An online brand for radio-controlled car parts wants a low-profile digital servo. Its buyers steer 1:10 cars and build small robots where a servo of ordinary height will not fit. They replace an older servo in the same mount, fit their own horn and plug into the receiver. They often turn the horn by hand while setting it up, and that must do no harm.

Most returns of such goods come from stripped drives, burnt-out jammed units and torn leads. Wheels get knocked, and grit and dust are normal; water protection is not needed. The servo ships in a padded envelope. The brand's red must show on the case and survive grit.

The maker builds small drives. It has machining, gear cutting, pressing, casting, moulding, heat treatment, finishing and electronics assembly in house or nearby, and catalogue suppliers for the rest.

| Need | Target or limit |
|---|---|
| Stalled torque | 0.78 N m (8 kg cm) at 6 V; 0.69 N m at 4.8 V |
| Sustained torque | 0.26 N m |
| Time for 60° | 0.09 s at 6 V; 0.10 s at 4.8 V |
| Travel | 90° each way |
| Free play at the horn, drive held | 1.2° at most |
| Mount | opening 41 x 20.7 mm; four 4.7 mm holes on 48 x 10 mm |
| Output axis | on the long centre line, 10.8 mm from the middle of the holes |
| Horn | 25-tooth spline, 5.9 mm; M3 screw; 20 mm arm |
| Height with shaft, without horn | 33 mm at most |
| Mass | 55 g at most |
| Lead | 250 mm or more, three-way JR plug; withstands a 40 N pull |
| Volume | 20,000 a year |
| Price | sells at 45 dollars; 16 dollars to make |

The designer's answer:

**What the horn asks of the case**

At stall, 0.78 N m on a 20 mm arm is 39 N sideways at the top of the shaft. That force, the 33 mm height and the fixed output axis shape everything else. The axis leaves only 9.35 mm to the end of a 40.3 mm case, so the last gear must be small and its teeth heavily loaded.

**Fitting the drive under 33 mm**

I stand a coreless motor, 15 mm across and 12 mm long, at the end away from the output. A 20 mm long motor in the same place would bring the shaft top to 37.8 mm. Laying the motor down makes it 3 mm taller and needs a crown gear.

The control board could lie under the motor, but that costs more than 2 mm and leaves the space beside the motor mostly empty. It goes beside the motor instead. The motor then fills heights 1 to 13 mm, the plate of a gear deck ends at 14.2, the gears end at 22.5 and the case top is at 26.1. The spline ends at 29.8 mm.

**Four stages, not three**

The motor runs free at 34,500 rpm at 6 V. The horn needs 667°/s, and a reduction of 260:1 gives 34,500 x 6 / 260 = 796°/s before friction.

The output gear can have 40 teeth of module 0.4: its tip radius of 8.2 mm leaves 0.2 mm of air and a 0.9 mm wall. With three stages, even a 9-tooth pinion there gives only 4.4:1. The other two stages would need 7.7:1 each, or 69 teeth of module 0.3. That is 20.7 mm across, as wide as the mount's opening.

Four stages fit: 9:46, 11:49, 12:48 and 14:40. The first and third gears share a pin midway. The second turns above the motor pinion, on a tower of the deck, and its hat-shaped wheel rides over that tower.

**Torque, and what a jammed wheel does**

The motor gives 1.62 mN m per ampere. Limited to 2.8 A and with the train taken as 67% efficient, the horn gets 2.8 x 1.62 x 260 x 0.67 = 790 mN m. The winding then makes 2.8² x 1.7 = 13 W, which would burn it. So after 1 s above 1 A the controller holds 1 A, which leaves 1.7 W and still 0.28 N m. The motor is bonded into an aluminium middle case, which carries the heat away.

**Teeth that survive**

The last mesh carries 0.78 N m / 8 mm = 98 N. I estimate 1,280 MPa on its flanks at stall and 740 MPa at the sustained torque. Steel 42CrMo4 at about 32 HRC bears roughly 790 MPa for good and dents from 1,500 MPa, so all four gears of the last two meshes are made of it. The early meshes carry about 3 N and at most 14 N. The first, brass on a nickel-plated 7075 wheel, sees about 400 MPa at stall. The second, brass on brass, sees 700 or more, and brass that yields at 310 MPa dents from roughly 550, so its pinion and wheel must change to 42CrMo4 too.

The two steel pinions and the third wheel are cut from bar bought hardened and tempered; a later quench would distort their teeth. Each compound gear is a hobbed pinion pressed into a toothed hole in its wheel. The hob can then run from end to end, and no height is lost to run-out.

The output gear carries teeth, a fine spline and a sensor slot. Metal injection moulding forms all three in one shot, which the price favours at this volume. Afterwards it is tapped, hardened, ground at the two bearing seats and nickel-plated.

**Holding the shafts**

The output runs in a 6 x 10 x 2.5 mm bearing in the top cover and a 5 x 9 x 2.5 mm bearing inside the gear, on a stud of the deck. Their centres are 6.1 mm apart. The lower one sees up to 104 x 5.5 / 6.1 = 94 N from the mesh and 39 x 5.85 / 6.1 = 37 N from the horn, about 130 N together.

The pin midway bends under two meshes at once. With point loads the moment is about 285 N mm, or 860 MPa on 1.5 mm. That calls for hardened needle rollers. Brass bushes spread their load into the plastic, except at the foot of the second pin, which is pressed straight into the deck's tower.

**Plastic where it can be, metal where it must**

An all-aluminium case would suit the gear centres. But the covers and deck weigh about 10 g in glass-filled nylon and twice that in aluminium, which brings the servo to 58 g. Three more milled parts would also strain the price. Both covers and the deck are therefore moulded in PA6-GF30.

The middle case stays metal for the motor's heat and the brand's colour. It is milled from 6061 and anodised, because die-casting alloys take coloured anodising poorly and paint chips. Its inside corners have a 2.1 mm radius for the cutter.

Moulded centres scatter, so the three fine wheels are cut further in than their pinions stand out.

**Sensing, and a horn turned by hand**

A potentiometer under the deck reads the output shaft directly. A magnet and sensor chip would not wear, but cost more. The potentiometer's split blade springs in the gear's slot, so no motion is lost.

Commands end at 90°. At 95° a steel pin in the output gear meets lugs in the top cover, well inside the sensor's 270° range.

**Dust, wires and the lead**

A 0.8 mm silicone ring in each 0.6 mm seam keeps grit out, and grease fills the 0.1 mm gap round the shaft. Motor and potentiometer plug into the board from below. All wires stay under the deck, and none crosses a moving joint. The 300 mm lead has a TPU strain relief moulded onto it, with a keeper behind the end wall.

**Building and opening it**

The deck, with its pins and potentiometer, is pressed onto the middle case. The motor comes up from below and is bonded. Gears and lower bearing go on from above, then the top cover. The board, strain relief and plugs go in from below. A foam pad on the bottom cover holds the plugs in and the board on its ledge.

Four 2 x 20 mm screws clamp the stack. The top cover lands on the deck and stays 0.1 mm clear of the middle case, so the screws grip the deck as well. Removing them opens both ends; the bonded motor is not meant to be changed.

**Check against the brief**

- Stalled torque: to be tested. I estimate 0.79 N m at 6 V and 0.71 at 4.8 V, which is little margin.
- Sustained torque: to be tested; 0.28 N m worked out.
- Speed: to be tested; about 0.078 s at 6 V and 0.099 s at 4.8 V. Free running alone takes 0.094 s at 4.8 V; the start must be worked out from the rotor's inertia, and the motor wound faster, with a higher current limit to keep the torque, if it overruns.
- Travel: met, 90° each way with 5° to spare.
- Free play: to be tested; about 0.9° at true centres. With every mesh 0.09 mm too wide, 2 x 0.09 x tan 20° / 8 adds 0.47° at the last one and the earlier ones add 0.24°, which makes it about 1.6°, a miss. Centres gauged to 0.03 mm bring it to 0.9 + (0.47 + 0.24) / 3 = 1.14°, so near the limit that servos with the widest centres let through must be measured. Output teeth moulded 0.025 mm thin add 0.025 / 8, or 0.18°: 1.32°, a miss. Such gears must be sorted out and kept for closer centres.
- Mount: the case, 40.3 x 20.2 mm and some 0.3 mm more over the squeezed seals, fits the 41 x 20.7 mm opening, and the holes and axis are met. The strain relief stands out 5.9 mm, so the lead end must go in first, tilted; this is to be tried.
- Horn: met, 25 teeth, 5.9 mm, M3.
- Height: met, 29.8 mm.
- Mass: 48 g, or about 51 g with the lead's wire, against 55; not shown until the board's parts, grease and glue are weighed too.
- Lead: length and plug met; the 40 N pull is to be tested.
- Hand turning, a jammed horn (once the second mesh is steel), grit and the red's wear: to be tested.
- Padded envelope: not shown; packed servos must be drop-tested.
- Knocked wheels: missed in a car without a servo saver, where a knock above 1.07 N m dents the last teeth.
- Volume: to be tested in a first run; the moulds and bar work suit 20,000 a year.
- Price: not costed; parts and labour must still be summed against 16 dollars. The moulded covers, deck and output gear and the potentiometer serve it.

The weak spots are known. The last mesh tolerates centres only 0.06 mm too close, while the mouldings may scatter by 0.09 mm, so decks and covers are gauged. The gauge also turns away centres more than 0.03 mm too wide, for the sake of the free play. Only half of the 0.18 mm spread lies between these two limits, so the moulds are corrected after their first shots, and the first run must show how much scrap is left. There is no clutch: a knock above about 0.78 x (1,500 / 1,280)² = 1.07 N m dents the last teeth. Wheels do get knocked, and buyers fit their own horn, so the leaflet and the sales page require a servo saver in a car's steering, one that gives way at about the stall torque. Will the brand accept that a car without one goes unprotected? The stud gives an estimated 0.025 mm at stall, and the lower bearing's load must be set against its supplier's static rating. The potentiometer's track will wear, and its life in turns must be had from the supplier.

design.py (build123d, millimetres) builds the pieces and their assembly, and ends with product, the parts list, where each made piece names the folder of its shop programs. Its other words: bodies: what moves as one, the first standing still; joins: how the copies of a body hold; joints: a tree, each at 0 in the pose drawn; stops: copies that meet at the end of a range; couples: gears, screws, belts and cables; cables: drawn only; order: each copy with the way it comes from, and how far; show: about six seconds of the product at work; yearly: how many are made in a year; spec: the ratings, loads, sizes and flows of such a product; drives: what moves each axis; tools: tool points with their payload. Part 1 of 2:

FILE: design.py
"""Low-profile digital servo, 8 kg cm at 6 V: coreless motor, four metal spur stages, two ball bearings."""
import math
from collections import namedtuple

from build123d import *


# ---- Case; heights are from the base
LENGTH, WIDTH, HEIGHT = 40.3, 20.2, 26.1
CORNER_R = 1.4
DRAFT = 0.6
EDGE_R = 0.2
ROOT_R, INNER_R = 0.3, 1  # inside corners of the mouldings
LEAD_IN = 0.3
FIT = 0.05  # a side, between nesting case parts
BAND_Z0, BAND_Z1 = 4.3, 11.3
BAND_EDGE = 0.15
SEAM_GAP, SEAL_CORD = 0.6, 0.8  # the closed covers squeeze the rings by a quarter
CLAMP_GAP = 0.1  # the top cover lands on the deck and stays clear of the middle case, so the case screws clamp the deck
LOWER_SEAM_Z, UPPER_SEAM_Z = BAND_Z0 - SEAM_GAP, BAND_Z1 + SEAM_GAP
SCREW_X, SCREW_Y = 17.8, 7.8
SCREW_D, SCREW_L, SCREW_HEAD = 2, 20, (3.5, 0.6)
SCREW_CLEAR_D, SCREW_PILOT_D = 2.2, 1.6
PILOT_Z0, PILOT_Z1 = 16, 22

# ---- Axes, all upright on the long centre plane
OUTPUT_X = -10.8
Gear = namedtuple("Gear", "module teeth shift backlash")  # backlash comes off each tooth
PRESSURE_ANGLE = 20
PINION_LASH, WHEEL_LASH, PLATING = 0.015, 0.035, 0.005  # 0.05 a mesh once the wheels are plated
FINE_SHIFT = -0.5  # the three fine wheels are cut further in than their pinions stand out, which leaves room for the moulded centres
MOTOR_PINION, FIRST_WHEEL = Gear(0.3, 9, 0.4, PINION_LASH), Gear(0.3, 46, FINE_SHIFT, WHEEL_LASH + 2 * PLATING)
FIRST_PINION, SECOND_WHEEL = Gear(0.3, 11, 0.4, PINION_LASH), Gear(0.3, 49, FINE_SHIFT, WHEEL_LASH)
SECOND_PINION, THIRD_WHEEL = Gear(0.3, 12, 0.4, PINION_LASH), Gear(0.3, 48, FINE_SHIFT, WHEEL_LASH)
THIRD_PINION, OUTPUT_WHEEL = Gear(0.4, 14, 0.5, PINION_LASH), Gear(0.4, 40, -0.5, WHEEL_LASH + 2 * PLATING)
PRESS, SHAFT_PRESS, NYLON_PRESS = 0.02, 0.015, 0.03  # interference of press fits
SLIP = 0.01  # clearance of the gears and bushes on their pins, and of the output gear in its bearings
GAP = 0.2  # between parts that pass each other


def pitch_r(gear):
    return gear.module * gear.teeth / 2


def tip_r(gear):
    return pitch_r(gear) + gear.module * (1 + gear.shift)


def root_r(gear):
    return tip_r(gear) - 2.25 * gear.module


CENTRE_X = OUTPUT_X + pitch_r(OUTPUT_WHEEL) + pitch_r(THIRD_PINION)
SECOND_X = CENTRE_X + pitch_r(THIRD_WHEEL) + pitch_r(SECOND_PINION)
MOTOR_X = CENTRE_X + pitch_r(FIRST_WHEEL) + pitch_r(MOTOR_PINION)
TRAVEL, OVERTRAVEL = 90, 5  # the controller's limit to each side of neutral, and the free run from there to the stop

# ---- Bottom cover
FLOOR = 1.0
RECESS, RECESS_DEPTH, RECESS_R = 4.4, 0.9, 2
TRAY = (37.6, 17.5, 6.0)  # length, width and corner cut of the room inside
LIP_L, LIP_T, LIP_H = 4, 0.85, 0.7
POST_XS, POST_L, POST_T = (-11.5, -5), 2, 1.1

# ---- Middle case
CASE_TOP_Z = 13.0
SPIGOT, SPIGOT_R = (38.44, 18.1, 5.6), 1  # enters the top cover
REBATE, REBATE_DEPTH = (37.6, 17.5, 4.65), 0.9  # takes the bottom cover's lips
BAY = (36.2, 16.1, 4.7)  # room for the potentiometer and the board's parts
WEB_X = -0.5  # the bay ends at the web of the motor seat
MILL_R = 2.1
MOTOR_SEAT_D = 15.05
PEG_X, PEG_Y, PEG_D, PEG_L, PEG_HOLE_L, PEG_PRESS = 1.4, 7.1, 2, 1.8, 3, 0.06

# ---- Top cover
SHOULDER_Z, STEP_Z = 24.0, 25.1
PLATEAU_R, PLATEAU_END_X, PLATEAU_CORNER_R = 9.2, 19.3, 0.5
BEVEL_W, BEVEL_H = 0.85, 0.5
RAMP_X0, RAMP_X1 = 14.1, 15.7
BOSS_D, BOSS_H, SHAFT_HOLE_D = 10, 0.15, 6.2  # grease in this gap keeps dust out; the servo has no water rating
TAB_Z, TAB_T, TAB_SPAN, TAB_W, TAB_R = 16.5, 2.4, 53.6, 18.4, 1.1
MOUNT_PITCH, MOUNT_D, MOUNT_SLOT = (48, 10), 4.7, 3.7  # standard servo mounting pattern, 48 x 10
RIB_SPAN, RIB_W, RIB_H, RIB_R = 48.2, 2.0, 0.9, 0.8
LABEL_X, LABEL_L, LABEL_W, LABEL_T, LABEL_R = 5.1, 14.8, 14.6, 0.2, 1.0
ROOM_R, ROOM_END_X, ROOM_CUT, ROOM_Z = 8.45, 18.6, 4.8, 22.8  # round the gears
LOFT_R, LOFT_END_X, ROOF_Z = 8, 13.2, 24.8  # under the plateau
STEP_ROOM_END_X, STEP_ROOM_CUT, STEP_ROOF_Z = 18, 4.6, 23.8  # under the step
SEAT_WALL, BUSH_BOSS_D, WEB_T = 1.2, 5.2, 0.9
SEAT_RIBS, SEAT_RIB_W, CRUSH = 8, 1.2, 0.08  # crush ribs round the upper bearing
LUG_T, CRADLE = 3.5, 0.3  # the lugs that stop a horn turned by hand, and the hollow in which the pin lands

# ---- Gear deck
DECK_T = 1.2
DECK_Z = CASE_TOP_Z + DECK_T
TOWER_R, TOWER_Z, PINION_ROOM_Z = 3.3, 18.8, 15.9  # carries the second pin over the motor pinion
COLLAR_D, POT_HOLE_D = 5.8, 2.8
POT_Z, PLINTH_END_X = 12.0, -2.5  # under the stud the deck thickens to a plinth, which is pressed into the bay and carries the potentiometer
BRACE_W, BRACE_Z, BRACE_REACH, BRACE_TURNS = 1.6, 16.3, 8.1, (55, 90, 135, 180, 225, 270, 305)  # ribs from the stud to the clamped rim
POT_BOSS_D, POT_PILOT_D = 3.4, 1.3
CRUSH_RIB_R, PLINTH_RIB_XS = 1, (-12, -9.5)  # crush ribs round the deck and its plinth
GATE_ROOM = 0.6  # the deck ends this much short at its gate, so the vestige stays off the top cover

# ---- Gear train: underside and top of each row of teeth
# At 0.78 N m the four meshes carry 3, 11, 41 and 98 N. They keep running with their centres 0.1 closer, the last one 0.06; the mould holds the output's teeth within 0.025.
# Backlash and the play on the pins let the horn swing 0.9 deg with the motor held.
THRUST_Z, END_FLOAT = 22.7, 0.2  # each shaft rests on the deck and may rise this far, to the cover's bushes and bearing
STACK_TOP, WHEEL_GAP = THRUST_Z - END_FLOAT, END_FLOAT + GAP / 2
FIRST_WHEEL_Z, FIRST_PINION_TOP = (14.5, 15.3), 16.8
SECOND_WHEEL_Z = (FIRST_WHEEL_Z[1] + WHEEL_GAP, FIRST_PINION_TOP - WHEEL_GAP)
OUTPUT_WHEEL_Z = (16.6, 20.1)
HAT_Z, HAT_D, HAT_BORE = (TOWER_Z, OUTPUT_WHEEL_Z[1]), 9, 7
THIRD_PINION_Z, THIRD_WHEEL_Z = (FIRST_PINION_TOP, STACK_TOP), (HAT_Z[1] + WHEEL_GAP, THRUST_Z - WHEEL_GAP)
MOTOR_PINION_Z = (14.0, 15.6)
GEAR_EDGE = 0.1
PIN_D = 1.5
GEAR_BORE, PIN_GRIP_D = PIN_D + SLIP, PIN_D - SLIP  # reamed: the gears and the cover's bushes slip over the pins, the deck's bush grips
ARBOR_D = 1.45  # the pinions are hobbed on this bore, which is reamed to size last, with the wheel pressed on
CENTRE_PIN_L, SECOND_PIN_L, SECOND_PIN_Z = 11.8, 7.8, 16.7  # DIN 5402 needle rollers
BUSH_D, BUSH_L, DECK_BUSH_L, BUSH_FLANGE_D, BUSH_FLANGE_T = 3, 1.4, 1.1, 4, 0.3
STOP_R, STOP_PIN_D, STOP_PIN_L, STOP_PIN_DEPTH = 5.9, 1.5, 4, 2

# ---- Output shaft and its bearings (bore, outside, width)
UPPER_BEARING, UPPER_BEARING_Z = (6, 10, 2.5), THRUST_Z  # MR106
LOWER_BEARING = (5, 9, 2.5)
RING_T = 0.7
SHOULDER_D = 6.6
SPLINE_TEETH, SPLINE_D, SPLINE_ROOT_D, SPLINE_LAND = 25, 5.9, 5.3, 0.12  # 25T servo horn spline
SPLINE_Z, SPLINE_TOP_Z, SPLINE_CHAMFER = 26.1, 29.8, 0.4
HORN_THREAD_D, HORN_THREAD_L, HORN_DRILL_D, HORN_DRILL_L, HORN_SINK_D = 3, 5, 2.5, 6.2, 3.5  # M3 horn screw
SLOT_L, SLOT_W, SLOT_DEPTH = 4.2, 1.5, 1.8  # drives the potentiometer

# ---- Motor, potentiometer and board
MOTOR_D, MOTOR_L, MOTOR_SHAFT_D, MOTOR_BOSS = 15, 12, 1, (4, 0.8)
MOTOR_TAB_Y, MOTOR_TAB_Z, MOTOR_TAB_REACH = 2.5, 2.2, 7.9
POT_SIDE, POT_H, POT_EAR_T, POT_SCREW_Y = 9, 3.1, 0.8, 6.2
POT_PILOT, POT_SHAFT_D = (4.5, 0.5), 2.5
POT_BLADE_T, POT_SLIT = 1.6, (0.5, 7)  # the split blade springs in the gear's slot, so no motion is lost
POT_TAB_PITCH, POT_TAB_Z, POT_TAB_REACH = 1.8, 10.6, 5.6
POT_SCREW_D, POT_SCREW_L, POT_SCREW_HEAD = 1.6, 4, (2.8, 0.8)
BOARD_Z, BOARD_T, BOARD_PLAY = 6.8, 0.8, 0.15
LEAD_PADS = [(-13.2, y) for y in (-2.4, 0, 2.4)]  # signal, supply, ground
POWER_HOLE_D = 0.9
NOTCH_X, NOTCH_Y = -3, -1.8  # the potentiometer's lead passes this cut corner of the board
SOCKET_X, POT_SOCKET_Y, MOTOR_SOCKET_Y = -6.8, -4.1, 4.7  # their mouths, under the board
SOCKET_L, SOCKET_H, SOCKET_PITCH, SOCKET_RIM, MATED_H = 4.5, 1.4, 1.2, 1.5, 1.55  # Molex Pico-EZmate, 1.2 mm pitch
SOCKET_WALL, SOCKET_FLOOR, SOCKET_KEY = 0.6, 0.3, (0.8, 0.3)
MOTOR_WIRE_D, POT_WIRE_D, LOOP_R = 0.7, 0.6, 1.8
PAD_X, PAD_L, PAD_W, PAD_T = -9.5, 6, 14, 6  # the foam pad, squeezed by a quarter, keeps both plugs in and the board on its ledge

# ---- Lead
LEAD_Z, WIRE_D = 2.6, 1.3
RELIEF_FLANGE = (1.7, 6.4, 3.9)  # along the lead, wide, high
RELIEF_NOSE_L, RELIEF_ROOT, RELIEF_TIP, RELIEF_R = 4.2, (5.6, 3.1), (5.0, 2.4), 0.4
RELIEF_NECK_W, RELIEF_KEEPER = 5.2, (1.0, 7.2, 2.8)
RELIEF_SQUEEZE = 0.3  # the closed case pinches the neck
RELIEF_FLANGE_R, RELIEF_SEAM = 0.8, (0.08, 0.3)  # the mould's seam along each side of the nose: proud, wide
RIBBON_WEB = 0.6  # joins the lead's three wires
PLUG, PLUG_PITCH = (14, 7.9, 2.7), 2.54  # JR receiver plug
LEAD_BEND = (8, 2.4, 155)  # out from the nose, aside, heading
COIL_X, COIL_R, COIL_QUARTERS, COIL_RISE, COIL_TAIL = -66, 14.5, 11, 1.4, 12  # the 300 mm lead, laid in a coil

UP = (Align.CENTER, Align.CENTER, Align.MIN)
DOWN = (Align.CENTER, Align.CENTER, Align.MAX)
SCREW_PLACES = [(sx * SCREW_X, sy * SCREW_Y) for sx in (-1, 1) for sy in (-1, 1)]
PEG_PLACES = [(PEG_X, side * PEG_Y) for side in (-1, 1)]
POT_SCREW_PLACES = [(OUTPUT_X, side * POT_SCREW_Y) for side in (-1, 1)]


# ---- Sketches that several pieces share
def levels(origin_z):
    """Sketch planes by height above the base, for a piece whose origin lies at origin_z."""
    return lambda z: Plane.XY.offset(z - origin_z)


def lean(height):
    """How far a drafted wall moves in over a height."""
    return height * math.tan(math.radians(DRAFT))


def octagon_corners(size, end_x=None):
    """A rectangle with its corners cut away for the case screws; end_x ends it square at that x."""
    x, y, cut = size[0] / 2, size[1] / 2, size[2]
    far = [(x - cut, -y), (x, cut - y), (x, y - cut), (x - cut, y)] if end_x is None else [(end_x, -y), (end_x, y)]
    return [*far, (cut - x, y), (-x, y - cut), (-x, cut - y), (cut - x, -y)]


def octagon(size, radius=0, end_x=None, grow=0):
    with BuildSketch() as outline:
        Polygon(*octagon_corners(size, end_x), align=None)
        if radius:
            fillet(outline.vertices(), radius)
        if grow:
            offset(amount=grow, kind=Kind.INTERSECTION)
    return outline.sketch


def round_nosed(radius, end_x, corner_r=0, corner_cut=0):
    """Round about the output, and straight from there to end_x."""
    with BuildSketch() as outline:
        with BuildLine():
            Polyline((OUTPUT_X, -radius), (end_x, -radius), (end_x, radius), (OUTPUT_X, radius))
            ThreePointArc((OUTPUT_X, radius), (OUTPUT_X - radius, 0), (OUTPUT_X, -radius))
        make_face()
        if corner_r:
            fillet(outline.vertices().group_by(Axis.X)[-1], corner_r)
        if corner_cut:
            chamfer(outline.vertices().group_by(Axis.X)[-1], corner_cut)
    return outline.sketch


def polar(radius, angle):
    return radius * math.cos(angle), radius * math.sin(angle)


def tooth_outline(gear, tip=None, thinner=0):
    """Involute teeth, the first on +X; tip cuts them short."""
    pressure, root, tip = math.radians(PRESSURE_ANGLE), root_r(gear), tip or tip_r(gear)
    base = pitch_r(gear) * math.cos(pressure)
    thickness = gear.module * (math.pi / 2 + 2 * gear.shift * math.tan(pressure)) - gear.backlash - thinner
    involute = lambda a: math.tan(a) - a
    half = lambda r: thickness / (2 * pitch_r(gear)) + involute(pressure) - involute(math.acos(min(base / r, 1)))
    radii, step = (root, (root + tip) / 2, tip), 2 * math.pi / gear.teeth
    with BuildSketch() as outline:
        with BuildLine():
            for middle in (k * step for k in range(gear.teeth)):
                rising, falling = ([polar(r, middle + side * half(r)) for r in radii] for side in (-1, 1))
                ThreePointArc(*rising)
                ThreePointArc(rising[-1], polar(tip, middle), falling[-1])
                ThreePointArc(*falling)
                ThreePointArc(falling[0], polar(root, middle + step / 2), polar(root, middle + step - half(root)))
        make_face()
    return outline.sketch


def stub_hole(pinion):
    """The toothed hole of a wheel, tight on the tips and flanks of its pinion's stub."""
    return tooth_outline(pinion, pitch_r(pinion) - PRESS, PRESS)


def half_section(points):
    """(radius, height) corners as a face in the XZ plane, to be revolved."""
    with BuildSketch(Plane.XZ) as section:
        Polygon(*points, align=None)
    return section.sketch


def lead_in(bore, z, way=1):
    """The countersink at a bore's mouth at height z; the bore runs from there up (1) or down (-1)."""
    with BuildPart() as sink:
        revolve(half_section([(0, z), (bore / 2 + LEAD_IN, z), (bore / 2, z + way * LEAD_IN), (0, z + way * LEAD_IN)]), Axis.Z)
    return sink.part


# ---- Case
def make_top_cover():
    at = levels(UPPER_SEAM_Z)
    bush_z = THRUST_Z + BUSH_FLANGE_T
    bearing_top = UPPER_BEARING_Z + UPPER_BEARING[2]
    with BuildPart() as cover:
        # Walls, drafted both ways from the tabs' underside
        with BuildSketch(at(TAB_Z)) as outline:
            RectangleRounded(LENGTH, WIDTH, CORNER_R)
        extrude(outline.sketch, SHOULDER_Z - TAB_Z, taper=DRAFT)
        extrude(outline.sketch, UPPER_SEAM_Z - TAB_Z, taper=DRAFT)
        fillet(cover.edges().group_by(Axis.Z)[-1], EDGE_R)

        # Bevelled plateau, which ramps down to a low step at the motor end
        with BuildPart() as plateau:
            foot_z, bevel_z = SHOULDER_Z - 2 * EDGE_R, HEIGHT - BEVEL_H
            extrude(at(foot_z) * round_nosed(PLATEAU_R, PLATEAU_END_X, PLATEAU_CORNER_R), bevel_z - foot_z, taper=DRAFT)
            bevel_foot = round_nosed(PLATEAU_R - lean(bevel_z - foot_z), RAMP_X1 + BEVEL_W)
            extrude(at(bevel_z) * bevel_foot, BEVEL_H, taper=math.degrees(math.atan2(BEVEL_W, BEVEL_H)))
            with BuildSketch(Plane.XZ):
                with Locations((0, -UPPER_SEAM_Z)):
                    Polygon((RAMP_X0, HEIGHT), (RAMP_X1, STEP_Z), (LENGTH / 2, STEP_Z), (LENGTH / 2, HEIGHT), align=None)
            extrude(amount=WIDTH / 2, both=True, mode=Mode.SUBTRACT)
            fillet(plateau.edges().filter_by_position(Axis.Z, STEP_Z - UPPER_SEAM_Z - FIT, HEIGHT), EDGE_R)
        with BuildSketch(at(HEIGHT)):
            with Locations((OUTPUT_X, 0)):
                Circle(BOSS_D / 2)
        extrude(amount=BOSS_H, taper=30)
        with BuildSketch(at(HEIGHT)):
            with Locations((LABEL_X, 0)):
                RectangleRounded(LABEL_L + 4 * FIT, LABEL_W + 4 * FIT, LABEL_R + 2 * FIT)
        extrude(amount=-LABEL_T, taper=5, mode=Mode.SUBTRACT)

        # Mounting tabs with open holes, and a rib on each
        with BuildPart() as tabs:
            with BuildSketch(at(TAB_Z)):
                RectangleRounded(TAB_SPAN, TAB_W, TAB_R)
            extrude(amount=TAB_T, taper=DRAFT)
            with BuildSketch(at(TAB_Z)):
                with GridLocations(*MOUNT_PITCH, 2, 2):
                    Circle(MOUNT_D / 2)
                with GridLocations(TAB_SPAN, MOUNT_PITCH[1], 2, 2):
                    Rectangle(TAB_SPAN - MOUNT_PITCH[0], MOUNT_SLOT)
            extrude(amount=TAB_T, taper=-DRAFT, mode=Mode.SUBTRACT)
            fillet(tabs.edges().group_by(Axis.Z)[-1], EDGE_R)
            with BuildSketch(at(TAB_Z + TAB_T)):
                RectangleRounded(RIB_SPAN, RIB_W, RIB_R)
            extrude(amount=RIB_H, taper=DRAFT)
            fillet(tabs.edges().group_by(Axis.Z)[-1], EDGE_R)

        # Rooms for spigot and deck, for the gears, and under the step and the plateau
        mouth = octagon(SPIGOT, grow=FIT + lean(DECK_Z - UPPER_SEAM_Z))
        extrude(at(UPPER_SEAM_Z) * mouth, DECK_Z - UPPER_SEAM_Z, taper=DRAFT, mode=Mode.SUBTRACT)
        for outline, z0, z1 in ((round_nosed(ROOM_R, ROOM_END_X, corner_cut=ROOM_CUT), DECK_Z, ROOM_Z),
                                (round_nosed(LOFT_R, STEP_ROOM_END_X, corner_cut=STEP_ROOM_CUT), ROOM_Z, STEP_ROOF_Z),
                                (round_nosed(LOFT_R - ROOT_R - FIT, LOFT_END_X, INNER_R), STEP_ROOF_Z, ROOF_Z)):
            with BuildPart(mode=Mode.SUBTRACT) as room:
                extrude(at(z0) * outline, z1 - z0, taper=DRAFT)
                fillet(room.edges().group_by(Axis.Z)[-1], ROOT_R)

        # Bearing housing, bush bosses and the webs that brace them
        with BuildSketch(at(ROOF_Z)):
            with Locations((OUTPUT_X, 0)):
                Circle(UPPER_BEARING[1] / 2 + SEAT_WALL)
        extrude(amount=UPPER_BEARING_Z - ROOF_Z, taper=DRAFT)
        with BuildSketch(at(ROOF_Z)):
            with Locations((CENTRE_X, 0), (SECOND_X, 0)):
                Circle(BUSH_BOSS_D / 2)
        extrude(amount=bush_z - ROOF_Z, taper=DRAFT)
        with BuildSketch(at(ROOF_Z)):
            with Locations(((OUTPUT_X + SECOND_X) / 2, 0)):
                Rectangle(SECOND_X - OUTPUT_X, WEB_T)
            with Locations((CENTRE_X, 0), (SECOND_X, 0)):
                Rectangle(WEB_T, 2 * ROOM_R)
        extrude(amount=bush_z + GAP - ROOF_Z, taper=DRAFT)

        # Stop lugs, each with its cradle
        lug_z = OUTPUT_WHEEL_Z[1] + END_FLOAT + GAP
        stop_x, stop_y = polar(STOP_R, math.radians(180 - TRAVEL - OVERTRAVEL))
        with BuildSketch(at(ROOF_Z)):
            with Locations((OUTPUT_X + stop_x + (STOP_PIN_D + LUG_T) / 2 - CRADLE, 0)):
                Rectangle(LUG_T, 2 * (ROOM_R + GAP))
                Rectangle(LUG_T, UPPER_BEARING[1] + GAP, mode=Mode.SUBTRACT)
        extrude(amount=lug_z - ROOF_Z, taper=DRAFT)
        with BuildSketch(at(UPPER_BEARING_Z)):
            with Locations((OUTPUT_X + stop_x, -stop_y), (OUTPUT_X + stop_x, stop_y)):
                Circle(STOP_PIN_D / 2)
        extrude(amount=lug_z - UPPER_BEARING_Z, taper=-DRAFT, mode=Mode.SUBTRACT)

        # Ribbed seat of the bearing, sockets of the bushes, and the shaft's way out
        seat_r, relief_r = UPPER_BEARING[1] / 2 + FIT, UPPER_BEARING[1] / 2 - RING_T
        with BuildPart(mode=Mode.PRIVATE) as seat:
            revolve(half_section([(0, UPPER_BEARING_Z), (seat_r + GAP, UPPER_BEARING_Z), (seat_r, UPPER_BEARING_Z + LEAD_IN), (seat_r, bearing_top),
                                  (relief_r, bearing_top), (relief_r - FIT, bearing_top + GAP), (SHAFT_HOLE_D / 2 + FIT, bearing_top + GAP),
                                  (SHAFT_HOLE_D / 2, HEIGHT + BOSS_H), (0, HEIGHT + BOSS_H)]), Axis.Z)
            rib_r, rib_angle = (UPPER_BEARING[1] - CRUSH) / 2, math.degrees(SEAT_RIB_W / seat_r)
            with BuildPart(mode=Mode.PRIVATE) as rib:
                revolve(half_section([(seat_r + FIT, UPPER_BEARING_Z + LEAD_IN), (rib_r, UPPER_BEARING_Z + 2 * LEAD_IN), (rib_r, bearing_top),
                                      (seat_r + FIT, bearing_top)]), Axis.Z, rib_angle)
            with PolarLocations(0, SEAT_RIBS, -rib_angle / 2):
                add(rib.part, mode=Mode.SUBTRACT)
        with Locations((OUTPUT_X, 0, -UPPER_SEAM_Z)):
            add(seat.part, mode=Mode.SUBTRACT)
        bush_r, socket_z, pin_top = BUSH_D / 2, bush_z + BUSH_L + GAP, CASE_TOP_Z + CENTRE_PIN_L
        with BuildPart(mode=Mode.PRIVATE) as socket:
            revolve(half_section([(0, bush_z), (bush_r + GAP, bush_z), (bush_r, bush_z + LEAD_IN), (bush_r, socket_z), (PIN_D / 2 + GAP, socket_z),
                                  (PIN_D / 2 + 2 * FIT, pin_top + GAP), (0, pin_top + GAP)]), Axis.Z)
        with Locations((CENTRE_X, 0, -UPPER_SEAM_Z), (SECOND_X, 0, -UPPER_SEAM_Z)):
            add(socket.part, mode=Mode.SUBTRACT)

        # Stepped holes in which the case screws form their threads
        with BuildPart(mode=Mode.PRIVATE) as pilot:
            clear_r, pilot_r = SCREW_CLEAR_D / 2, SCREW_PILOT_D / 2
            revolve(half_section([(0, UPPER_SEAM_Z), (clear_r, UPPER_SEAM_Z), (clear_r - FIT, PILOT_Z0 - 2 * LEAD_IN), (pilot_r, PILOT_Z0),
                                  (pilot_r, PILOT_Z1), (0, PILOT_Z1)]), Axis.Z)
        with Locations(*[(x, y, -UPPER_SEAM_Z) for x, y in SCREW_PLACES]):
            add(pilot.part, mode=Mode.SUBTRACT)
    return cover.part


def make_middle_case():
    at = levels(LOWER_SEAM_Z)
    with BuildPart() as case:
        with BuildSketch(at(BAND_Z0)):
            RectangleRounded(LENGTH, WIDTH, CORNER_R)
        extrude(amount=BAND_Z1 - BAND_Z0)
        chamfer(case.edges().filter_by(Plane.XY), BAND_EDGE)
        # Steps that carry the seam seals, and the spigot for the top cover
        with BuildSketch(at(LOWER_SEAM_Z)):
            RectangleRounded(LENGTH - 2 * SEAL_CORD, WIDTH - 2 * SEAL_CORD, CORNER_R - SEAL_CORD)
        extrude(amount=UPPER_SEAM_Z - CLAMP_GAP - LOWER_SEAM_Z)
        extrude(at(BAND_Z1) * octagon(SPIGOT, SPIGOT_R), CASE_TOP_Z - BAND_Z1)
        chamfer(case.edges().group_by(Axis.Z)[-1], LEAD_IN)
        # Rebate for the bottom cover, ledge for the board, and the bay above it
        extrude(octagon(REBATE, MILL_R), REBATE_DEPTH, mode=Mode.SUBTRACT)
        extrude(octagon(REBATE, MILL_R, WEB_X), BOARD_Z + BOARD_T - LOWER_SEAM_Z, mode=Mode.SUBTRACT)
        extrude(octagon(BAY, MILL_R, WEB_X), CASE_TOP_Z - LOWER_SEAM_Z, mode=Mode.SUBTRACT)
        # Motor seat, screw holes and peg holes
        with Locations(at(LOWER_SEAM_Z + REBATE_DEPTH) * Pos(MOTOR_X, 0) * Rot(X=180)):
            CounterSinkHole(MOTOR_SEAT_D / 2, MOTOR_SEAT_D / 2 + LEAD_IN, counter_sink_angle=90)
        with Locations(*SCREW_PLACES):
            Hole(SCREW_CLEAR_D / 2)
        with Locations(*[at(CASE_TOP_Z) * Pos(place) for place in PEG_PLACES]):
            CounterSinkHole(PEG_D / 2, PEG_D / 2 + LEAD_IN, PEG_HOLE_L, 90)
    return case.part


def make_bottom_cover():
    at = levels(0)
    with BuildPart() as cover:
        with BuildSketch(at(LOWER_SEAM_Z)):
            RectangleRounded(LENGTH, WIDTH, CORNER_R)
        extrude(amount=-LOWER_SEAM_Z, taper=DRAFT)
        fillet(cover.edges().group_by(Axis.Z)[0], EDGE_R)
        # Corner recesses for the screw heads
        with BuildSketch(at(RECESS_DEPTH)):
            with GridLocations(LENGTH, WIDTH, 2, 2):
                RectangleRounded(2 * RECESS, 2 * RECESS, RECESS_R)
        extrude(amount=-RECESS_DEPTH, taper=-10, mode=Mode.SUBTRACT)
        with Locations(*SCREW_PLACES):
            Hole(SCREW_CLEAR_D / 2)
        # Tray
        with BuildPart(mode=Mode.SUBTRACT) as tray:
            extrude(at(LOWER_SEAM_Z) * octagon(TRAY, INNER_R), FLOOR - LOWER_SEAM_Z, taper=DRAFT)
            fillet(tray.edges().group_by(Axis.Z)[0], ROOT_R)
        # Hollows that clear the motor's end and place the foam pad, and the pocket of the strain relief's keeper
        with BuildSketch(at(FLOOR)):
            with Locations((MOTOR_X, 0)):
                Circle(MOTOR_D / 2 + GAP)
            with Locations((PAD_X, 0)):
                RectangleRounded(PAD_L + 2 * GAP, PAD_W + 2 * GAP, INNER_R)
        extrude(amount=-GAP, taper=30, mode=Mode.SUBTRACT)
        with BuildSketch(at(LOWER_SEAM_Z)):
            with Locations((-TRAY[0] / 2, 0)):
                Rectangle(2 * RELIEF_KEEPER[0], RELIEF_KEEPER[1] + 2 * GAP, align=(Align.MIN, Align.CENTER))
        extrude(amount=FLOOR - LOWER_SEAM_Z, taper=DRAFT, mode=Mode.SUBTRACT)
        # Lips that enter the rebate across its corners
        inset = (FIT + LIP_T / 2) / math.sqrt(2) + REBATE[2] / 2
        with BuildSketch(at(LOWER_SEAM_Z)):
            for sx, sy in ((1, 1), (-1, 1), (-1, -1), (1, -1)):
                with Locations((sx * (REBATE[0] / 2 - inset), sy * (REBATE[1] / 2 - inset))):
                    Rectangle(LIP_L, LIP_T, rotation=-45 * sx * sy)
        extrude(amount=LIP_H, taper=3)
        # Posts that keep the board from leaving its ledge
        post_y = REBATE[1] / 2 - BOARD_PLAY - POST_T / 2
        with BuildSketch(at(FLOOR)):
            with Locations(*[(x, side * post_y) for x in POST_XS for side in (-1, 1)]):
                Rectangle(POST_L, POST_T)
        extrude(amount=BOARD_Z - GAP - FLOOR, taper=DRAFT)
        with BuildSketch(at(FLOOR)):
            with Locations(*[(x, side * TRAY[1] / 2) for x in POST_XS for side in (-1, 1)]):
                Rectangle(POST_L - GAP, POST_T)
        extrude(amount=LOWER_SEAM_Z - FLOOR, taper=DRAFT)
        # Notch for the strain relief
        with BuildSketch(at(2 * LEAD_Z - LOWER_SEAM_Z)):
            with Locations((-LENGTH / 2, 0)):
                Rectangle(LENGTH - TRAY[0] + 1, RELIEF_NECK_W)
        extrude(amount=2 * (LOWER_SEAM_Z - LEAD_Z), taper=-DRAFT, mode=Mode.SUBTRACT)
    return cover.part


def crush_rib(height):
    """Stands on z = 0 with its crest on the Z axis, facing +X, and has a lead-in at its top."""
    with BuildPart() as rib:
        with Locations((-CRUSH_RIB_R, 0)):
            Cylinder(CRUSH_RIB_R, height, align=UP)
        chamfer(rib.edges().group_by(Axis.Z)[-1], LEAD_IN)
    return rib.part


def make_gear_deck():
    at = levels(CASE_TOP_Z)
    plinth_h, proud = CASE_TOP_Z - POT_Z, FIT + CRUSH / 2
    rim_rib, plinth_rib, room = crush_rib(DECK_T), crush_rib(plinth_h), pinion_room()
    with BuildPart() as deck:
        # Plate, with the crush ribs that centre the top cover on it
        extrude(octagon(SPIGOT, SPIGOT_R), DECK_T, taper=DRAFT)
        for sy in (-1, 1):
            for sx in (-1, 1):
                with Locations(Location((sx * (SPIGOT[0] - SPIGOT[2]) / 2, sy * (SPIGOT[1] - SPIGOT[2]) / 2), sy * (90 - 45 * sx)) * Pos(proud, 0)):
                    add(rim_rib)
            with Locations(*[Location((x, sy * (SPIGOT[1] / 2 + proud)), 90 * sy) for x in (OUTPUT_X, SECOND_X)]):
                add(rim_rib)
        # Flat for the gate, at the motor end
        with BuildSketch():
            with Locations((SPIGOT[0] / 2, 0)):
                Rectangle(2 * GATE_ROOM, SPIGOT[1])
        extrude(amount=DECK_T, taper=-DRAFT, mode=Mode.SUBTRACT)
        # Plinth with its crush ribs, and two pegs: all are tight in the middle case
        extrude(octagon(BAY, MILL_R, PLINTH_END_X, -2 * FIT), -plinth_h, taper=DRAFT)
        chamfer(deck.edges().group_by(Axis.Z)[0], LEAD_IN)
        with Locations(*[Location((x, sy * (BAY[1] + CRUSH) / 2), 90 * sy) * Rot(X=180) for x in PLINTH_RIB_XS for sy in (-1, 1)]):
            add(plinth_rib)
        with Locations(*PEG_PLACES):
            Cylinder((PEG_D + PEG_PRESS) / 2, PEG_L, align=DOWN)
        chamfer(deck.edges().group_by(Axis.Z)[0], LEAD_IN)
        # Tower in which the second pin is pressed, cut back to let the first wheel drop past it
        with BuildSketch(at(DECK_Z)):
            with Locations((SECOND_X, 0)):
                Circle(TOWER_R)
            with Locations((CENTRE_X, 0)):
                Circle(tip_r(FIRST_WHEEL) + GAP, mode=Mode.SUBTRACT)
        extrude(amount=TOWER_Z - DECK_Z, taper=DRAFT)
        with Locations(at(TOWER_Z) * Pos(SECOND_X, 0)):
            CounterSinkHole((PIN_D - SHAFT_PRESS) / 2, PIN_D / 2 + GAP, TOWER_Z - SECOND_PIN_Z, 60)
        add(room, mode=Mode.SUBTRACT)
        # Braces of the stud, two of them through the bosses for the potentiometer's screws
        with BuildSketch(at(DECK_Z)):
            with Locations((OUTPUT_X, 0)):
                for turn in BRACE_TURNS:
                    SlotCenterPoint(polar((BRACE_REACH - BRACE_W / 2) / 2, math.radians(turn)), (0, 0), BRACE_W)
            with Locations(*POT_SCREW_PLACES):
                Circle(POT_BOSS_D / 2)
        extrude(amount=BRACE_Z - DECK_Z, taper=DRAFT)
        # Stud on which the lower bearing is pressed, and through which the potentiometer's shaft rises
        seat_z, seat_r = OUTPUT_WHEEL_Z[0] - CASE_TOP_Z, (LOWER_BEARING[0] + NYLON_PRESS) / 2
        top = seat_z + LOWER_BEARING[2] - GEAR_EDGE
        with BuildPart(mode=Mode.PRIVATE) as stud:
            revolve(half_section([(0, DECK_T), (COLLAR_D / 2 + FIT, DECK_T), (COLLAR_D / 2, seat_z), (seat_r, seat_z), (seat_r, top - LEAD_IN),
                                  (seat_r - GAP, top), (0, top)]), Axis.Z)
        with Locations((OUTPUT_X, 0)):
            add(stud.part)
        with Locations(at(POT_Z) * Pos(OUTPUT_X, 0)):
            Cone(POT_HOLE_D / 2 + lean(top + plinth_h), POT_HOLE_D / 2, top + plinth_h, align=UP, mode=Mode.SUBTRACT)
        with Locations(at(POT_Z) * Pos(OUTPUT_X, 0) * Rot(X=180)):
            CounterSinkHole((POT_PILOT[0] + FIT) / 2, POT_PILOT[0] / 2 + GAP, POT_PILOT[1] + GEAR_EDGE, 60)
        # Pilot holes of the potentiometer's screws, and the seat of the centre bush
        with Locations(*POT_SCREW_PLACES):
            Hole(POT_PILOT_D / 2)
        with Locations(at(DECK_Z) * Pos(CENTRE_X, 0)):
            CounterSinkHole(BUSH_D / 2, BUSH_D / 2 + GAP, counter_sink_angle=60)
    return deck.part


def pinion_room():  # centres the motor by its boss
    height = PINION_ROOM_Z - CASE_TOP_Z
    with BuildPart() as room:
        with Locations((MOTOR_X, 0)):
            Cone(MOTOR_BOSS[0] / 2 + lean(height), MOTOR_BOSS[0] / 2, height, align=UP)
    return room.part


def make_strain_relief():  # moulded onto the lead, and drawn before the case pinches it
    """Along X, with the origin where the lead passes the outside of the end wall."""
    wall, neck_h = (LENGTH - TRAY[0]) / 2 + FIT, 2 * (LOWER_SEAM_Z - LEAD_Z) + RELIEF_SQUEEZE
    with BuildPart() as relief:
        with BuildSketch(Plane.YZ):
            RectangleRounded(*RELIEF_FLANGE[1:], RELIEF_FLANGE_R)
        extrude(amount=-RELIEF_FLANGE[0])
        fillet(relief.edges().group_by(Axis.X)[0], LEAD_IN)
        for x, size in ((-RELIEF_FLANGE[0], RELIEF_ROOT), (-RELIEF_FLANGE[0] - RELIEF_NOSE_L, RELIEF_TIP)):
            with BuildSketch(Plane.YZ.offset(x)):
                RectangleRounded(*size, RELIEF_R)
                Rectangle(size[0] + 2 * RELIEF_SEAM[0], RELIEF_SEAM[1])
        loft()
        # Neck in the notch, and the keeper behind the wall
        with BuildSketch(Plane.YZ):
            Rectangle(RELIEF_NECK_W, neck_h)
        extrude(amount=wall)
        with BuildSketch(Plane.YZ.offset(wall)):
            RectangleRounded(*RELIEF_KEEPER[1:], EDGE_R)
        extrude(amount=RELIEF_KEEPER[0])
        add(lead_way(), mode=Mode.SUBTRACT)
    return relief.part


def lead_way():
    """The three-core ribbon, where it lies in the strain relief's mould."""
    with BuildPart() as way:
        with BuildSketch(Plane.YZ):
            with GridLocations(WIRE_D, 0, 3, 1):
                Circle(WIRE_D / 2)
            Rectangle(2 * WIRE_D, RIBBON_WEB)
        extrude(amount=3 * RELIEF_NOSE_L, both=True)
    return way.part


def make_label():
    with BuildPart() as label:
        with BuildSketch():
            RectangleRounded(LABEL_L, LABEL_W, LABEL_R)
        extrude(amount=LABEL_T)
    return label.part


def make_board_pad():  # drawn before it is squeezed
    with BuildPart() as pad:
        with BuildSketch():
            RectangleRounded(PAD_L, PAD_W, INNER_R)
        extrude(amount=PAD_T)
    return pad.part


def make_seam_seal():  # stretched round the case's step, and drawn before it is squeezed
    with BuildPart() as seal:
        with BuildSketch(mode=Mode.PRIVATE) as way:
            RectangleRounded(LENGTH - SEAL_CORD, WIDTH - SEAL_CORD, CORNER_R - SEAL_CORD / 2)
        with BuildSketch(Plane(way.wire() @ 0, z_dir=way.wire() % 0)):
            Circle(SEAL_CORD / 2)
        sweep(path=way.wire())
    return seal.part


# ---- Gears. Each pinion but the motor's has a stub of shortened teeth, which is pressed into the toothed hole of its wheel.
def pinion_blank(gear, stub, length, bore=GEAR_BORE):
    """(radius, height) corners of the turned blank, stub first."""
    tip, e = tip_r(gear), GEAR_EDGE
    start = [(pitch_r(gear) - e, 0), (pitch_r(gear), LEAD_IN), (pitch_r(gear), stub), (tip, stub)] if stub else [(tip - e, 0), (tip, e)]
    return [(bore / 2, 0), *start, (tip, length - e), (tip - e, length), (bore / 2, length)]


def toothed(blank, gear, stub_up=False):
    """A turned blank with tooth gaps from end to end, and a lead-in where it goes down over its pin."""
    bore_r, length = blank[-1]
    sink = lead_in(2 * bore_r, length, -1) if stub_up else lead_in(2 * bore_r, 0)
    with BuildPart() as piece:
        revolve(half_section(blank), Axis.Z)
        extrude(tooth_gaps(gear), length, mode=Mode.SUBTRACT)
        add(sink, mode=Mode.SUBTRACT)
    return piece.part


def tooth_gaps(gear):
    with BuildSketch() as gaps:
        Circle(tip_r(gear) + GAP)
        add(tooth_outline(gear, tip_r(gear) + 0.01), mode=Mode.SUBTRACT)
    return gaps.sketch


def span(heights):
    return heights[1] - heights[0]


MOTOR_PINION_BLANK = pinion_blank(MOTOR_PINION, 0, span(MOTOR_PINION_Z), MOTOR_SHAFT_D - SHAFT_PRESS)
FIRST_PINION_BLANK = pinion_blank(FIRST_PINION, span(FIRST_WHEEL_Z), FIRST_PINION_TOP - FIRST_WHEEL_Z[0])
SECOND_PINION_BLANK = pinion_blank(SECOND_PINION, span(HAT_Z), STACK_TOP - HAT_Z[0])
THIRD_PINION_BLANK = pinion_blank(THIRD_PINION, THIRD_PINION_Z[1] - THIRD_WHEEL_Z[0], span(THIRD_PINION_Z))


def make_motor_pinion():
    return toothed(MOTOR_PINION_BLANK, MOTOR_PINION)


def make_first_pinion():
    return toothed(FIRST_PINION_BLANK, FIRST_PINION)


def make_second_pinion():
    return toothed(SECOND_PINION_BLANK, SECOND_PINION)


def make_third_pinion():
    return toothed(THIRD_PINION_BLANK, THIRD_PINION, stub_up=True)


def flat_wheel(gear, pinion, width):
    """The pinion's stub enters at z = 0."""
    sink = lead_in(2 * root_r(pinion), 0)
    with BuildPart() as wheel:
        extrude(tooth_outline(gear), width)
        extrude(stub_hole(pinion), width, mode=Mode.SUBTRACT)
        add(sink, mode=Mode.SUBTRACT)
    return wheel.part


def make_first_wheel():
    return flat_wheel(FIRST_WHEEL, FIRST_PINION, span(FIRST_WHEEL_Z))


def make_third_wheel():
    return flat_wheel(THIRD_WHEEL, THIRD_PINION, span(THIRD_WHEEL_Z))


def make_second_wheel():  # its hat rides over the deck's tower
    under, top = (z - SECOND_WHEEL_Z[0] for z in HAT_Z)
    sink = lead_in(2 * root_r(SECOND_PINION), top, -1)
    with BuildPart() as wheel:
        extrude(tooth_outline(SECOND_WHEEL), span(SECOND_WHEEL_Z))
        Cylinder(HAT_D / 2, top, align=UP)
        chamfer(wheel.edges().group_by(Axis.Z)[-1], GAP)
        Cylinder(HAT_BORE / 2, under, align=UP, mode=Mode.SUBTRACT)
        extrude(stub_hole(SECOND_PINION), top, mode=Mode.SUBTRACT)
        add(sink, mode=Mode.SUBTRACT)
    return wheel.part


def output_outside(stock):
    """(radius, height) corners of the outside, from the wheel's rim to the foot of the spline; stock lies on the journal."""
    wheel, seat, spline = (z - OUTPUT_WHEEL_Z[0] for z in (OUTPUT_WHEEL_Z[1], STACK_TOP, SPLINE_Z))
    rim, seat_r, e = tip_r(OUTPUT_WHEEL), (UPPER_BEARING[0] - SLIP) / 2 + stock, GEAR_EDGE
    return [(rim - e, 0), (rim, e), (rim, wheel - e), (rim - e, wheel), (SHOULDER_D / 2 + lean(seat - wheel), wheel), (SHOULDER_D / 2, seat), (seat_r, seat),
            (seat_r, spline - LEAD_IN), (SPLINE_D / 2 + PRESS, spline)]


def output_recess(stock):
    """(radius, height) corners of the seat that slips over the lower bearing; its floor clears the inner ring."""
    seat_r, depth = (LOWER_BEARING[1] + SLIP) / 2, LOWER_BEARING[2]
    return [(seat_r + GAP, 0), (seat_r - stock, LEAD_IN), (seat_r - stock, depth), (seat_r - RING_T, depth), (seat_r - RING_T - FIT, depth + GAP)]


def horn_spline():
    """Parallel, straight-flanked serrations with a land at tip and root, chamfered at the end."""
    foot, top = SPLINE_Z - OUTPUT_WHEEL_Z[0], SPLINE_TOP_Z - OUTPUT_WHEEL_Z[0]
    step, half, tip, root = 2 * math.pi / SPLINE_TEETH, SPLINE_LAND / SPLINE_D, SPLINE_D / 2, SPLINE_ROOT_D / 2
    tooth = ((root, half - step / 2), (tip, -half), (tip, half), (root, step / 2 - half))
    with BuildPart() as spline:
        with BuildSketch(Plane.XY.offset(foot)):
            Polygon(*[polar(r, k * step + a) for k in range(SPLINE_TEETH) for r, a in tooth], align=None)
        extrude(amount=top - foot)
        revolve(half_section([(tip - SPLINE_CHAMFER, top), (tip, top - SPLINE_CHAMFER), (tip, top)]), Axis.Z, mode=Mode.SUBTRACT)
    return spline.part


def output_moulding(stock=0):
    """The output gear without its thread; stock lies on both bearing seats."""
    at, outside, recess, spline = levels(OUTPUT_WHEEL_Z[0]), output_outside(stock), output_recess(stock), horn_spline()
    floor = recess[-1][1]
    with BuildPart() as gear:
        revolve(half_section([(0, floor), *recess[::-1], *outside, (0, outside[-1][1])]), Axis.Z)
        extrude(tooth_gaps(OUTPUT_WHEEL), span(OUTPUT_WHEEL_Z), mode=Mode.SUBTRACT)
        add(spline)
        # Slot for the blade of the potentiometer's shaft, with its lead-in
        with BuildSketch(Plane.XY.offset(floor)):
            SlotOverall(SLOT_L, SLOT_W)
        extrude(amount=SLOT_DEPTH, mode=Mode.SUBTRACT)
        with BuildSketch(Plane.XY.offset(floor)):
            SlotOverall(SLOT_L + 2 * LEAD_IN, SLOT_W + 2 * LEAD_IN)
        extrude(amount=LEAD_IN, taper=45, mode=Mode.SUBTRACT)
        # Hole for the stop pin
        with Locations(at(OUTPUT_WHEEL_Z[1]) * Pos(-STOP_R, 0)):
            CounterSinkHole(STOP_PIN_D / 2, STOP_PIN_D / 2 + GAP, STOP_PIN_DEPTH, 60)
    return gear.part


def make_output_gear():
    moulding = output_moulding()
    with BuildPart() as gear:
        add(moulding)
        # Thread for the horn screw
        with Locations((0, 0, SPLINE_TOP_Z - OUTPUT_WHEEL_Z[0])):
            CounterSinkHole(HORN_THREAD_D / 2, HORN_SINK_D / 2, HORN_THREAD_L, 90)
            Hole(HORN_DRILL_D / 2, HORN_DRILL_L)
    return gear.part


def bush_section(bore, length):
    shank_r, top = (BUSH_D + PRESS) / 2, length + BUSH_FLANGE_T
    return [(bore / 2, 0), (BUSH_D / 2 - GEAR_EDGE, 0), (shank_r, GAP), (shank_r, length), (BUSH_FLANGE_D / 2, length), (BUSH_FLANGE_D / 2, top), (bore / 2, top)]


def flanged_bush(bore, length):  # knurling raises crests of 0.06 on the shank, which bite into the nylon
    sink = lead_in(bore, length + BUSH_FLANGE_T, -1)
    with BuildPart() as bush:
        revolve(half_section(bush_section(bore, length)), Axis.Z)
        add(sink, mode=Mode.SUBTRACT)
    return bush.part


def make_pin_bush():
    return flanged_bush(GEAR_BORE, BUSH_L)


def make_deck_bush():
    return flanged_bush(PIN_GRIP_D, DECK_BUSH_L)


# ---- Bought parts
def make_pin(diameter, length):
    with BuildPart() as pin:
        Cylinder(diameter / 2, length, align=UP)
        chamfer(pin.edges().filter_by(GeomType.CIRCLE), diameter / 10)
    return pin.part


def make_ring(bearing, outer):  # the outer ring is drawn with its balls and cage
    bore, outside, width = bearing
    split = bore / 2 + RING_T * 0.7
    with BuildPart() as ring:
        if outer:
            r0, r1, r2 = split + FIT, outside / 2 - RING_T, outside / 2
            revolve(half_section([(r0, GAP), (r1, GAP), (r1, 0), (r2, 0), (r2, width), (r1, width), (r1, width - GAP), (r0, width - GAP)]), Axis.Z)
        else:
            revolve(half_section([(bore / 2, 0), (split, 0), (split, width), (bore / 2, width)]), Axis.Z)
        chamfer(ring.edges().filter_by(GeomType.CIRCLE).group_by(SortBy.RADIUS)[-1 if outer else 0], GEAR_EDGE)
    return ring.part


def make_screw(diameter, length, head):
    with BuildPart() as screw:
        Cylinder(head[0] / 2, head[1], align=UP)
        fillet(screw.edges().group_by(Axis.Z)[-1], head[1] / 2)
        Cylinder(diameter / 2, length, align=DOWN)
        chamfer(screw.edges().group_by(Axis.Z)[0], diameter / 5)
        with BuildSketch(Plane.XY.offset(head[1])):
            for turn in (0, 90):
                Rectangle(0.55 * head[0], 0.15 * head[0], rotation=turn)
        extrude(amount=-0.8 * head[1], mode=Mode.SUBTRACT)
    return screw.part


def make_motor():  # its outside only, with the origin on its front face
    with BuildPart() as motor:
        Cylinder(MOTOR_D / 2, MOTOR_L, align=DOWN)
        chamfer(motor.edges().filter_by(GeomType.CIRCLE), LEAD_IN)
        Cylinder(MOTOR_BOSS[0] / 2, MOTOR_BOSS[1], align=UP)
        with Locations(*[(-MOTOR_TAB_REACH, side * MOTOR_TAB_Y, MOTOR_TAB_Z - CASE_TOP_Z) for side in (-1, 1)]):
            Box(2, 1.2, 0.4, align=(Align.MIN, Align.CENTER, Align.CENTER))
        with Locations((0, 0, MOTOR_BOSS[1])):
            Hole(MOTOR_SHAFT_D / 2 + FIT, MOTOR_L)
    return motor.part


def make_motor_shaft():
    with BuildPart() as shaft:
        with Locations((0, 0, MOTOR_BOSS[1] - MOTOR_L)):
            Cylinder(MOTOR_SHAFT_D / 2, MOTOR_PINION_Z[1] - CASE_TOP_Z + MOTOR_L - MOTOR_BOSS[1], align=UP)
        chamfer(shaft.edges().group_by(Axis.Z)[-1], GEAR_EDGE)
    return shaft.part

def make_potentiometer():  # origin on its mounting face
    with BuildPart() as pot:
        with BuildSketch():
            RectangleRounded(POT_SIDE, POT_SIDE, 1)
        extrude(amount=-POT_H)
        with BuildSketch():
            SlotCenterToCenter(2 * POT_SCREW_Y, POT_SCREW_HEAD[0] + GAP, rotation=90)
            with GridLocations(0, 2 * POT_SCREW_Y, 1, 2):
                Circle(POT_SCREW_D / 2 + 2 * FIT, mode=Mode.SUBTRACT)
        extrude(amount=-POT_EAR_T)
        Cylinder(POT_PILOT[0] / 2, POT_PILOT[1], align=UP)
        with Locations(*[(POT_TAB_REACH, k * POT_TAB_PITCH, POT_TAB_Z - POT_Z) for k in (-1, 0, 1)]):
            Box(2, 0.9, 0.3, align=(Align.MAX, Align.CENTER, Align.CENTER))
        with Locations((0, 0, POT_PILOT[1])):
            Hole(POT_SHAFT_D / 2 + PRESS, POT_H)
    return pot.part


def make_pot_shaft():  # its blade is drawn before the slot closes it
    blade_z = OUTPUT_WHEEL_Z[0] + LOWER_BEARING[2] - POT_Z
    with BuildPart() as shaft:
        with Locations((0, 0, POT_PILOT[1] - POT_H)):
            Cylinder(POT_SHAFT_D / 2, blade_z + POT_H - POT_PILOT[1], align=UP)
        with BuildSketch(Plane.XY.offset(blade_z)):
            Circle(POT_SHAFT_D / 2)
            Rectangle(POT_SHAFT_D, POT_BLADE_T, mode=Mode.INTERSECT)
        extrude(amount=SLOT_DEPTH)
        chamfer(shaft.edges().group_by(Axis.Z)[-1], GAP)
        with Locations((0, 0, blade_z + SLOT_DEPTH)):
            Box(POT_SHAFT_D, *POT_SLIT, align=DOWN, mode=Mode.SUBTRACT)
    return shaft.part


def make_plug():  # the lead enters at x = 0
    with BuildPart() as plug:
        Box(*PLUG, align=(Align.MAX, Align.CENTER, Align.MIN))
        chamfer(plug.edges().filter_by(Axis.X).group_by(Axis.Z)[-1], 0.7)
        with BuildSketch(Plane.YZ.offset(-PLUG[0])):
            with Locations(*[(k * PLUG_PITCH, PLUG[2] / 2) for k in (-1, 0, 1)]):
                Rectangle(0.9, 0.9)
        extrude(amount=PLUG[0] / 2, mode=Mode.SUBTRACT)
        with Locations(*[(-PLUG[0] / 2 + 2, k * PLUG_PITCH, PLUG[2]) for k in (-1, 0, 1)]):
            Box(3, 1.2, 0.5, align=DOWN, mode=Mode.SUBTRACT)
    return plug.part


def socket_room(ways, tight=0):
    """The keyed outline of an inner plug. Its wires leave at x = 0, toward +X."""
    width = (ways - 1) * SOCKET_PITCH + 2 * (SOCKET_RIM - SOCKET_WALL) + tight
    with BuildSketch() as outline:
        Rectangle(SOCKET_L - SOCKET_WALL, width, align=(Align.MAX, Align.CENTER))
        with Locations((-SOCKET_L / 3, 0)):
            Rectangle(SOCKET_KEY[0], width + 2 * SOCKET_KEY[1])
    return outline.sketch


def make_socket(ways):  # hangs under the board, and takes its plug from below
    with BuildPart() as socket:
        Box(SOCKET_L, (ways - 1) * SOCKET_PITCH + 2 * SOCKET_RIM, SOCKET_H, align=(Align.MAX, Align.CENTER, Align.MAX))
        extrude(Plane.XY.offset(-SOCKET_FLOOR) * socket_room(ways), -SOCKET_H, mode=Mode.SUBTRACT)
    return socket.part


def make_inner_plug(ways):
    with BuildPart() as plug:
        extrude(Plane.XY.offset(-SOCKET_FLOOR) * socket_room(ways, PRESS), SOCKET_FLOOR - MATED_H)
        chamfer(plug.edges().group_by(Axis.Z)[-1], GAP)
    return plug.part


# ---- Board
def board_outline():
    whole = octagon(REBATE, MILL_R, WEB_X, -BOARD_PLAY)
    with BuildSketch() as outline:
        add(whole)
        with Locations((NOTCH_X, NOTCH_Y)):
            RectangleRounded(WIDTH, WIDTH, INNER_R, align=(Align.MIN, Align.MAX), mode=Mode.SUBTRACT)
    return outline.sketch


def make_control_board():
    with BuildPart() as board:
        extrude(board_outline(), BOARD_T)
        with Locations(*LEAD_PADS):
            Hole(POWER_HOLE_D / 2)
    return board.part


# ---- Wiring
def lead_course():
    """Places and headings along the middle wire, from the strain relief round the coil to the plug."""
    nose_x = -LENGTH / 2 - RELIEF_FLANGE[0] - RELIEF_NOSE_L
    course = [((nose_x, 0, LEAD_Z), 180), ((nose_x - LEAD_BEND[0], LEAD_BEND[1], LEAD_Z + COIL_RISE / 2), LEAD_BEND[2])]
    for left in range(COIL_QUARTERS, -1, -1):
        x, y = polar(COIL_R, math.radians(-90 - 90 * left))
        course.append(((COIL_X + x, COIL_R + y, WIRE_D / 2 + COIL_RISE * left / 4), -90 * left))
    return course + [((COIL_X + COIL_TAIL, 0, PLUG[2] / 2), 0)]


def lead_wire(side):
    """side: -1 signal, 0 supply, 1 ground."""
    points = [["frame", [*LEAD_PADS[side + 1], BOARD_Z], [0, 0, -1]], ["frame", [-TRAY[0] / 2 + RELIEF_KEEPER[0] + GAP, side * WIRE_D, LEAD_Z], [-1, 0, 0]]]
    course = lead_course()
    for k, ((x, y, z), heading) in enumerate(course):
        dx, dy = polar(1, math.radians(heading))
        apart = side * (PLUG_PITCH if k == len(course) - 1 else WIRE_D)
        points.append(["frame", [x + dy * apart, y - dx * apart, z], [dx, dy, 0]])
    return points


PLUG_WIRE_Z = BOARD_Z - (SOCKET_FLOOR + MATED_H) / 2


def motor_wire(side):
    return [["frame", [MOTOR_X - MOTOR_TAB_REACH, side * MOTOR_TAB_Y, MOTOR_TAB_Z], [-1, 1, 0]],
            ["frame", [SOCKET_X, MOTOR_SOCKET_Y + side * SOCKET_PITCH / 2, PLUG_WIRE_Z], [-1, 0, 0]]]


def pot_wire(side):
    """side: -1 ground, 0 wiper, 1 supply. It drops past the board's cut corner into a loop, so its plug can be taken 8 beyond the open case."""
    y, loop_x, loop_z = POT_SOCKET_Y + side * SOCKET_PITCH, SOCKET_X + 2 * LOOP_R, PLUG_WIRE_Z - LOOP_R
    return [["frame", [OUTPUT_X + POT_TAB_REACH, side * POT_TAB_PITCH, POT_TAB_Z], [2, -1, 0]],
            ["frame", [loop_x + LOOP_R, y, BOARD_Z], [0, 0, -1]],
            ["frame", [loop_x + LOOP_R, y, loop_z], [0, 0, -1]],
            ["frame", [loop_x, y, loop_z - LOOP_R], [-1, 0, 0]],
            ["frame", [loop_x - LOOP_R, y, loop_z], [0, 0, 1]],
            ["frame", [SOCKET_X, y, PLUG_WIRE_Z], [-1, 0, 0]]]


# ---- Tooth phases at neutral
def meshed(gear, mate, mate_turn, toward):
    """The turn of a gear at which it meshes with its mate, which lies in the direction toward."""
    lag = (mate_turn - toward - 180) * mate.teeth / gear.teeth
    return (toward - lag + 180 / gear.teeth) % (360 / gear.teeth)


THIRD_TURN = meshed(THIRD_PINION, OUTPUT_WHEEL, 0, 180)
SECOND_TURN = meshed(SECOND_PINION, THIRD_WHEEL, THIRD_TURN, 180)
FIRST_TURN = meshed(FIRST_PINION, SECOND_WHEEL, SECOND_TURN, 0)
MOTOR_TURN = meshed(MOTOR_PINION, FIRST_WHEEL, FIRST_TURN, 180)

if __name__ == "__main__":
    seal, bush = make_seam_seal(), make_pin_bush()
    case_screw = make_screw(SCREW_D, SCREW_L, SCREW_HEAD)
    pot_screw = make_screw(POT_SCREW_D, POT_SCREW_L, POT_SCREW_HEAD)
    assembly = Compound(children=[
        Location((0, 0, LOWER_SEAM_Z)) * make_middle_case(),  # Middle case-1
        Location((0, 0, UPPER_SEAM_Z)) * make_top_cover(),  # Top cover-1
        Location((0, 0, 0)) * make_bottom_cover(),  # Bottom cover-1
        Location((0, 0, CASE_TOP_Z)) * make_gear_deck(),  # Gear deck-1
        *[Location((0, 0, z)) * seal for z in (BAND_Z0 - SEAM_GAP / 2, BAND_Z1 + SEAM_GAP / 2)],  # Seam seal
        *[Location((x, y, RECESS_DEPTH), (180, 0, 0)) * case_screw for x, y in SCREW_PLACES],  # Case screw
        Location((LABEL_X, 0, HEIGHT - LABEL_T)) * make_label(),  # Label-1
        Location((-LENGTH / 2, 0, LEAD_Z)) * make_strain_relief(),  # Strain relief-1
        Location((COIL_X + COIL_TAIL, 0, 0), (0, 0, 180)) * make_plug(),  # Plug-1
        Location((0, 0, BOARD_Z)) * make_control_board(),  # Control board-1
        Location((SOCKET_X, MOTOR_SOCKET_Y, BOARD_Z)) * make_socket(2),  # Motor socket-1
        Location((SOCKET_X, MOTOR_SOCKET_Y, BOARD_Z)) * make_inner_plug(2),  # Motor plug-1
        Location((SOCKET_X, POT_SOCKET_Y, BOARD_Z)) * make_socket(3),  # Potentiometer socket-1
        Location((SOCKET_X, POT_SOCKET_Y, BOARD_Z)) * make_inner_plug(3),  # Potentiometer plug-1
        Location((PAD_X, 0, FLOOR - GAP)) * make_board_pad(),  # Board pad-1
        Location((MOTOR_X, 0, CASE_TOP_Z)) * make_motor(),  # Motor-1
        Location((MOTOR_X, 0, CASE_TOP_Z)) * make_motor_shaft(),  # Motor shaft-1
        Location((MOTOR_X, 0, MOTOR_PINION_Z[0]), (0, 0, MOTOR_TURN)) * make_motor_pinion(),  # Motor pinion-1
        Location((CENTRE_X, 0, FIRST_WHEEL_Z[1]), (180, 0, -FIRST_TURN)) * make_first_wheel(),  # First wheel-1
        Location((CENTRE_X, 0, FIRST_WHEEL_Z[0]), (0, 0, FIRST_TURN)) * make_first_pinion(),  # First pinion-1
        Location((SECOND_X, 0, SECOND_WHEEL_Z[0]), (0, 0, SECOND_TURN)) * make_second_wheel(),  # Second wheel-1
        Location((SECOND_X, 0, HAT_Z[0]), (0, 0, SECOND_TURN)) * make_second_pinion(),  # Second pinion-1
        Location((CENTRE_X, 0, THIRD_WHEEL_Z[0]), (0, 0, THIRD_TURN)) * make_third_wheel(),  # Third wheel-1
        Location((CENTRE_X, 0, THIRD_PINION_Z[1]), (180, 0, -THIRD_TURN)) * make_third_pinion(),  # Third pinion-1
        Location((OUTPUT_X, 0, OUTPUT_WHEEL_Z[0])) * make_output_gear(),  # Output gear-1
        Location((OUTPUT_X - STOP_R, 0, OUTPUT_WHEEL_Z[1] - STOP_PIN_DEPTH)) * make_pin(STOP_PIN_D, STOP_PIN_L),  # Stop pin-1
        Location((CENTRE_X, 0, CASE_TOP_Z)) * make_pin(PIN_D, CENTRE_PIN_L),  # Centre pin-1
        Location((SECOND_X, 0, SECOND_PIN_Z)) * make_pin(PIN_D, SECOND_PIN_L),  # Second pin-1
        Location((CENTRE_X, 0, DECK_Z - DECK_BUSH_L)) * make_deck_bush(),  # Deck bush-1
        *[Location((x, 0, THRUST_Z + BUSH_FLANGE_T + BUSH_L), (180, 0, 0)) * bush for x in (CENTRE_X, SECOND_X)],  # Pin bush
        Location((OUTPUT_X, 0, UPPER_BEARING_Z)) * make_ring(UPPER_BEARING, True),  # Upper bearing outer ring-1
        Location((OUTPUT_X, 0, UPPER_BEARING_Z)) * make_ring(UPPER_BEARING, False),  # Upper bearing inner ring-1
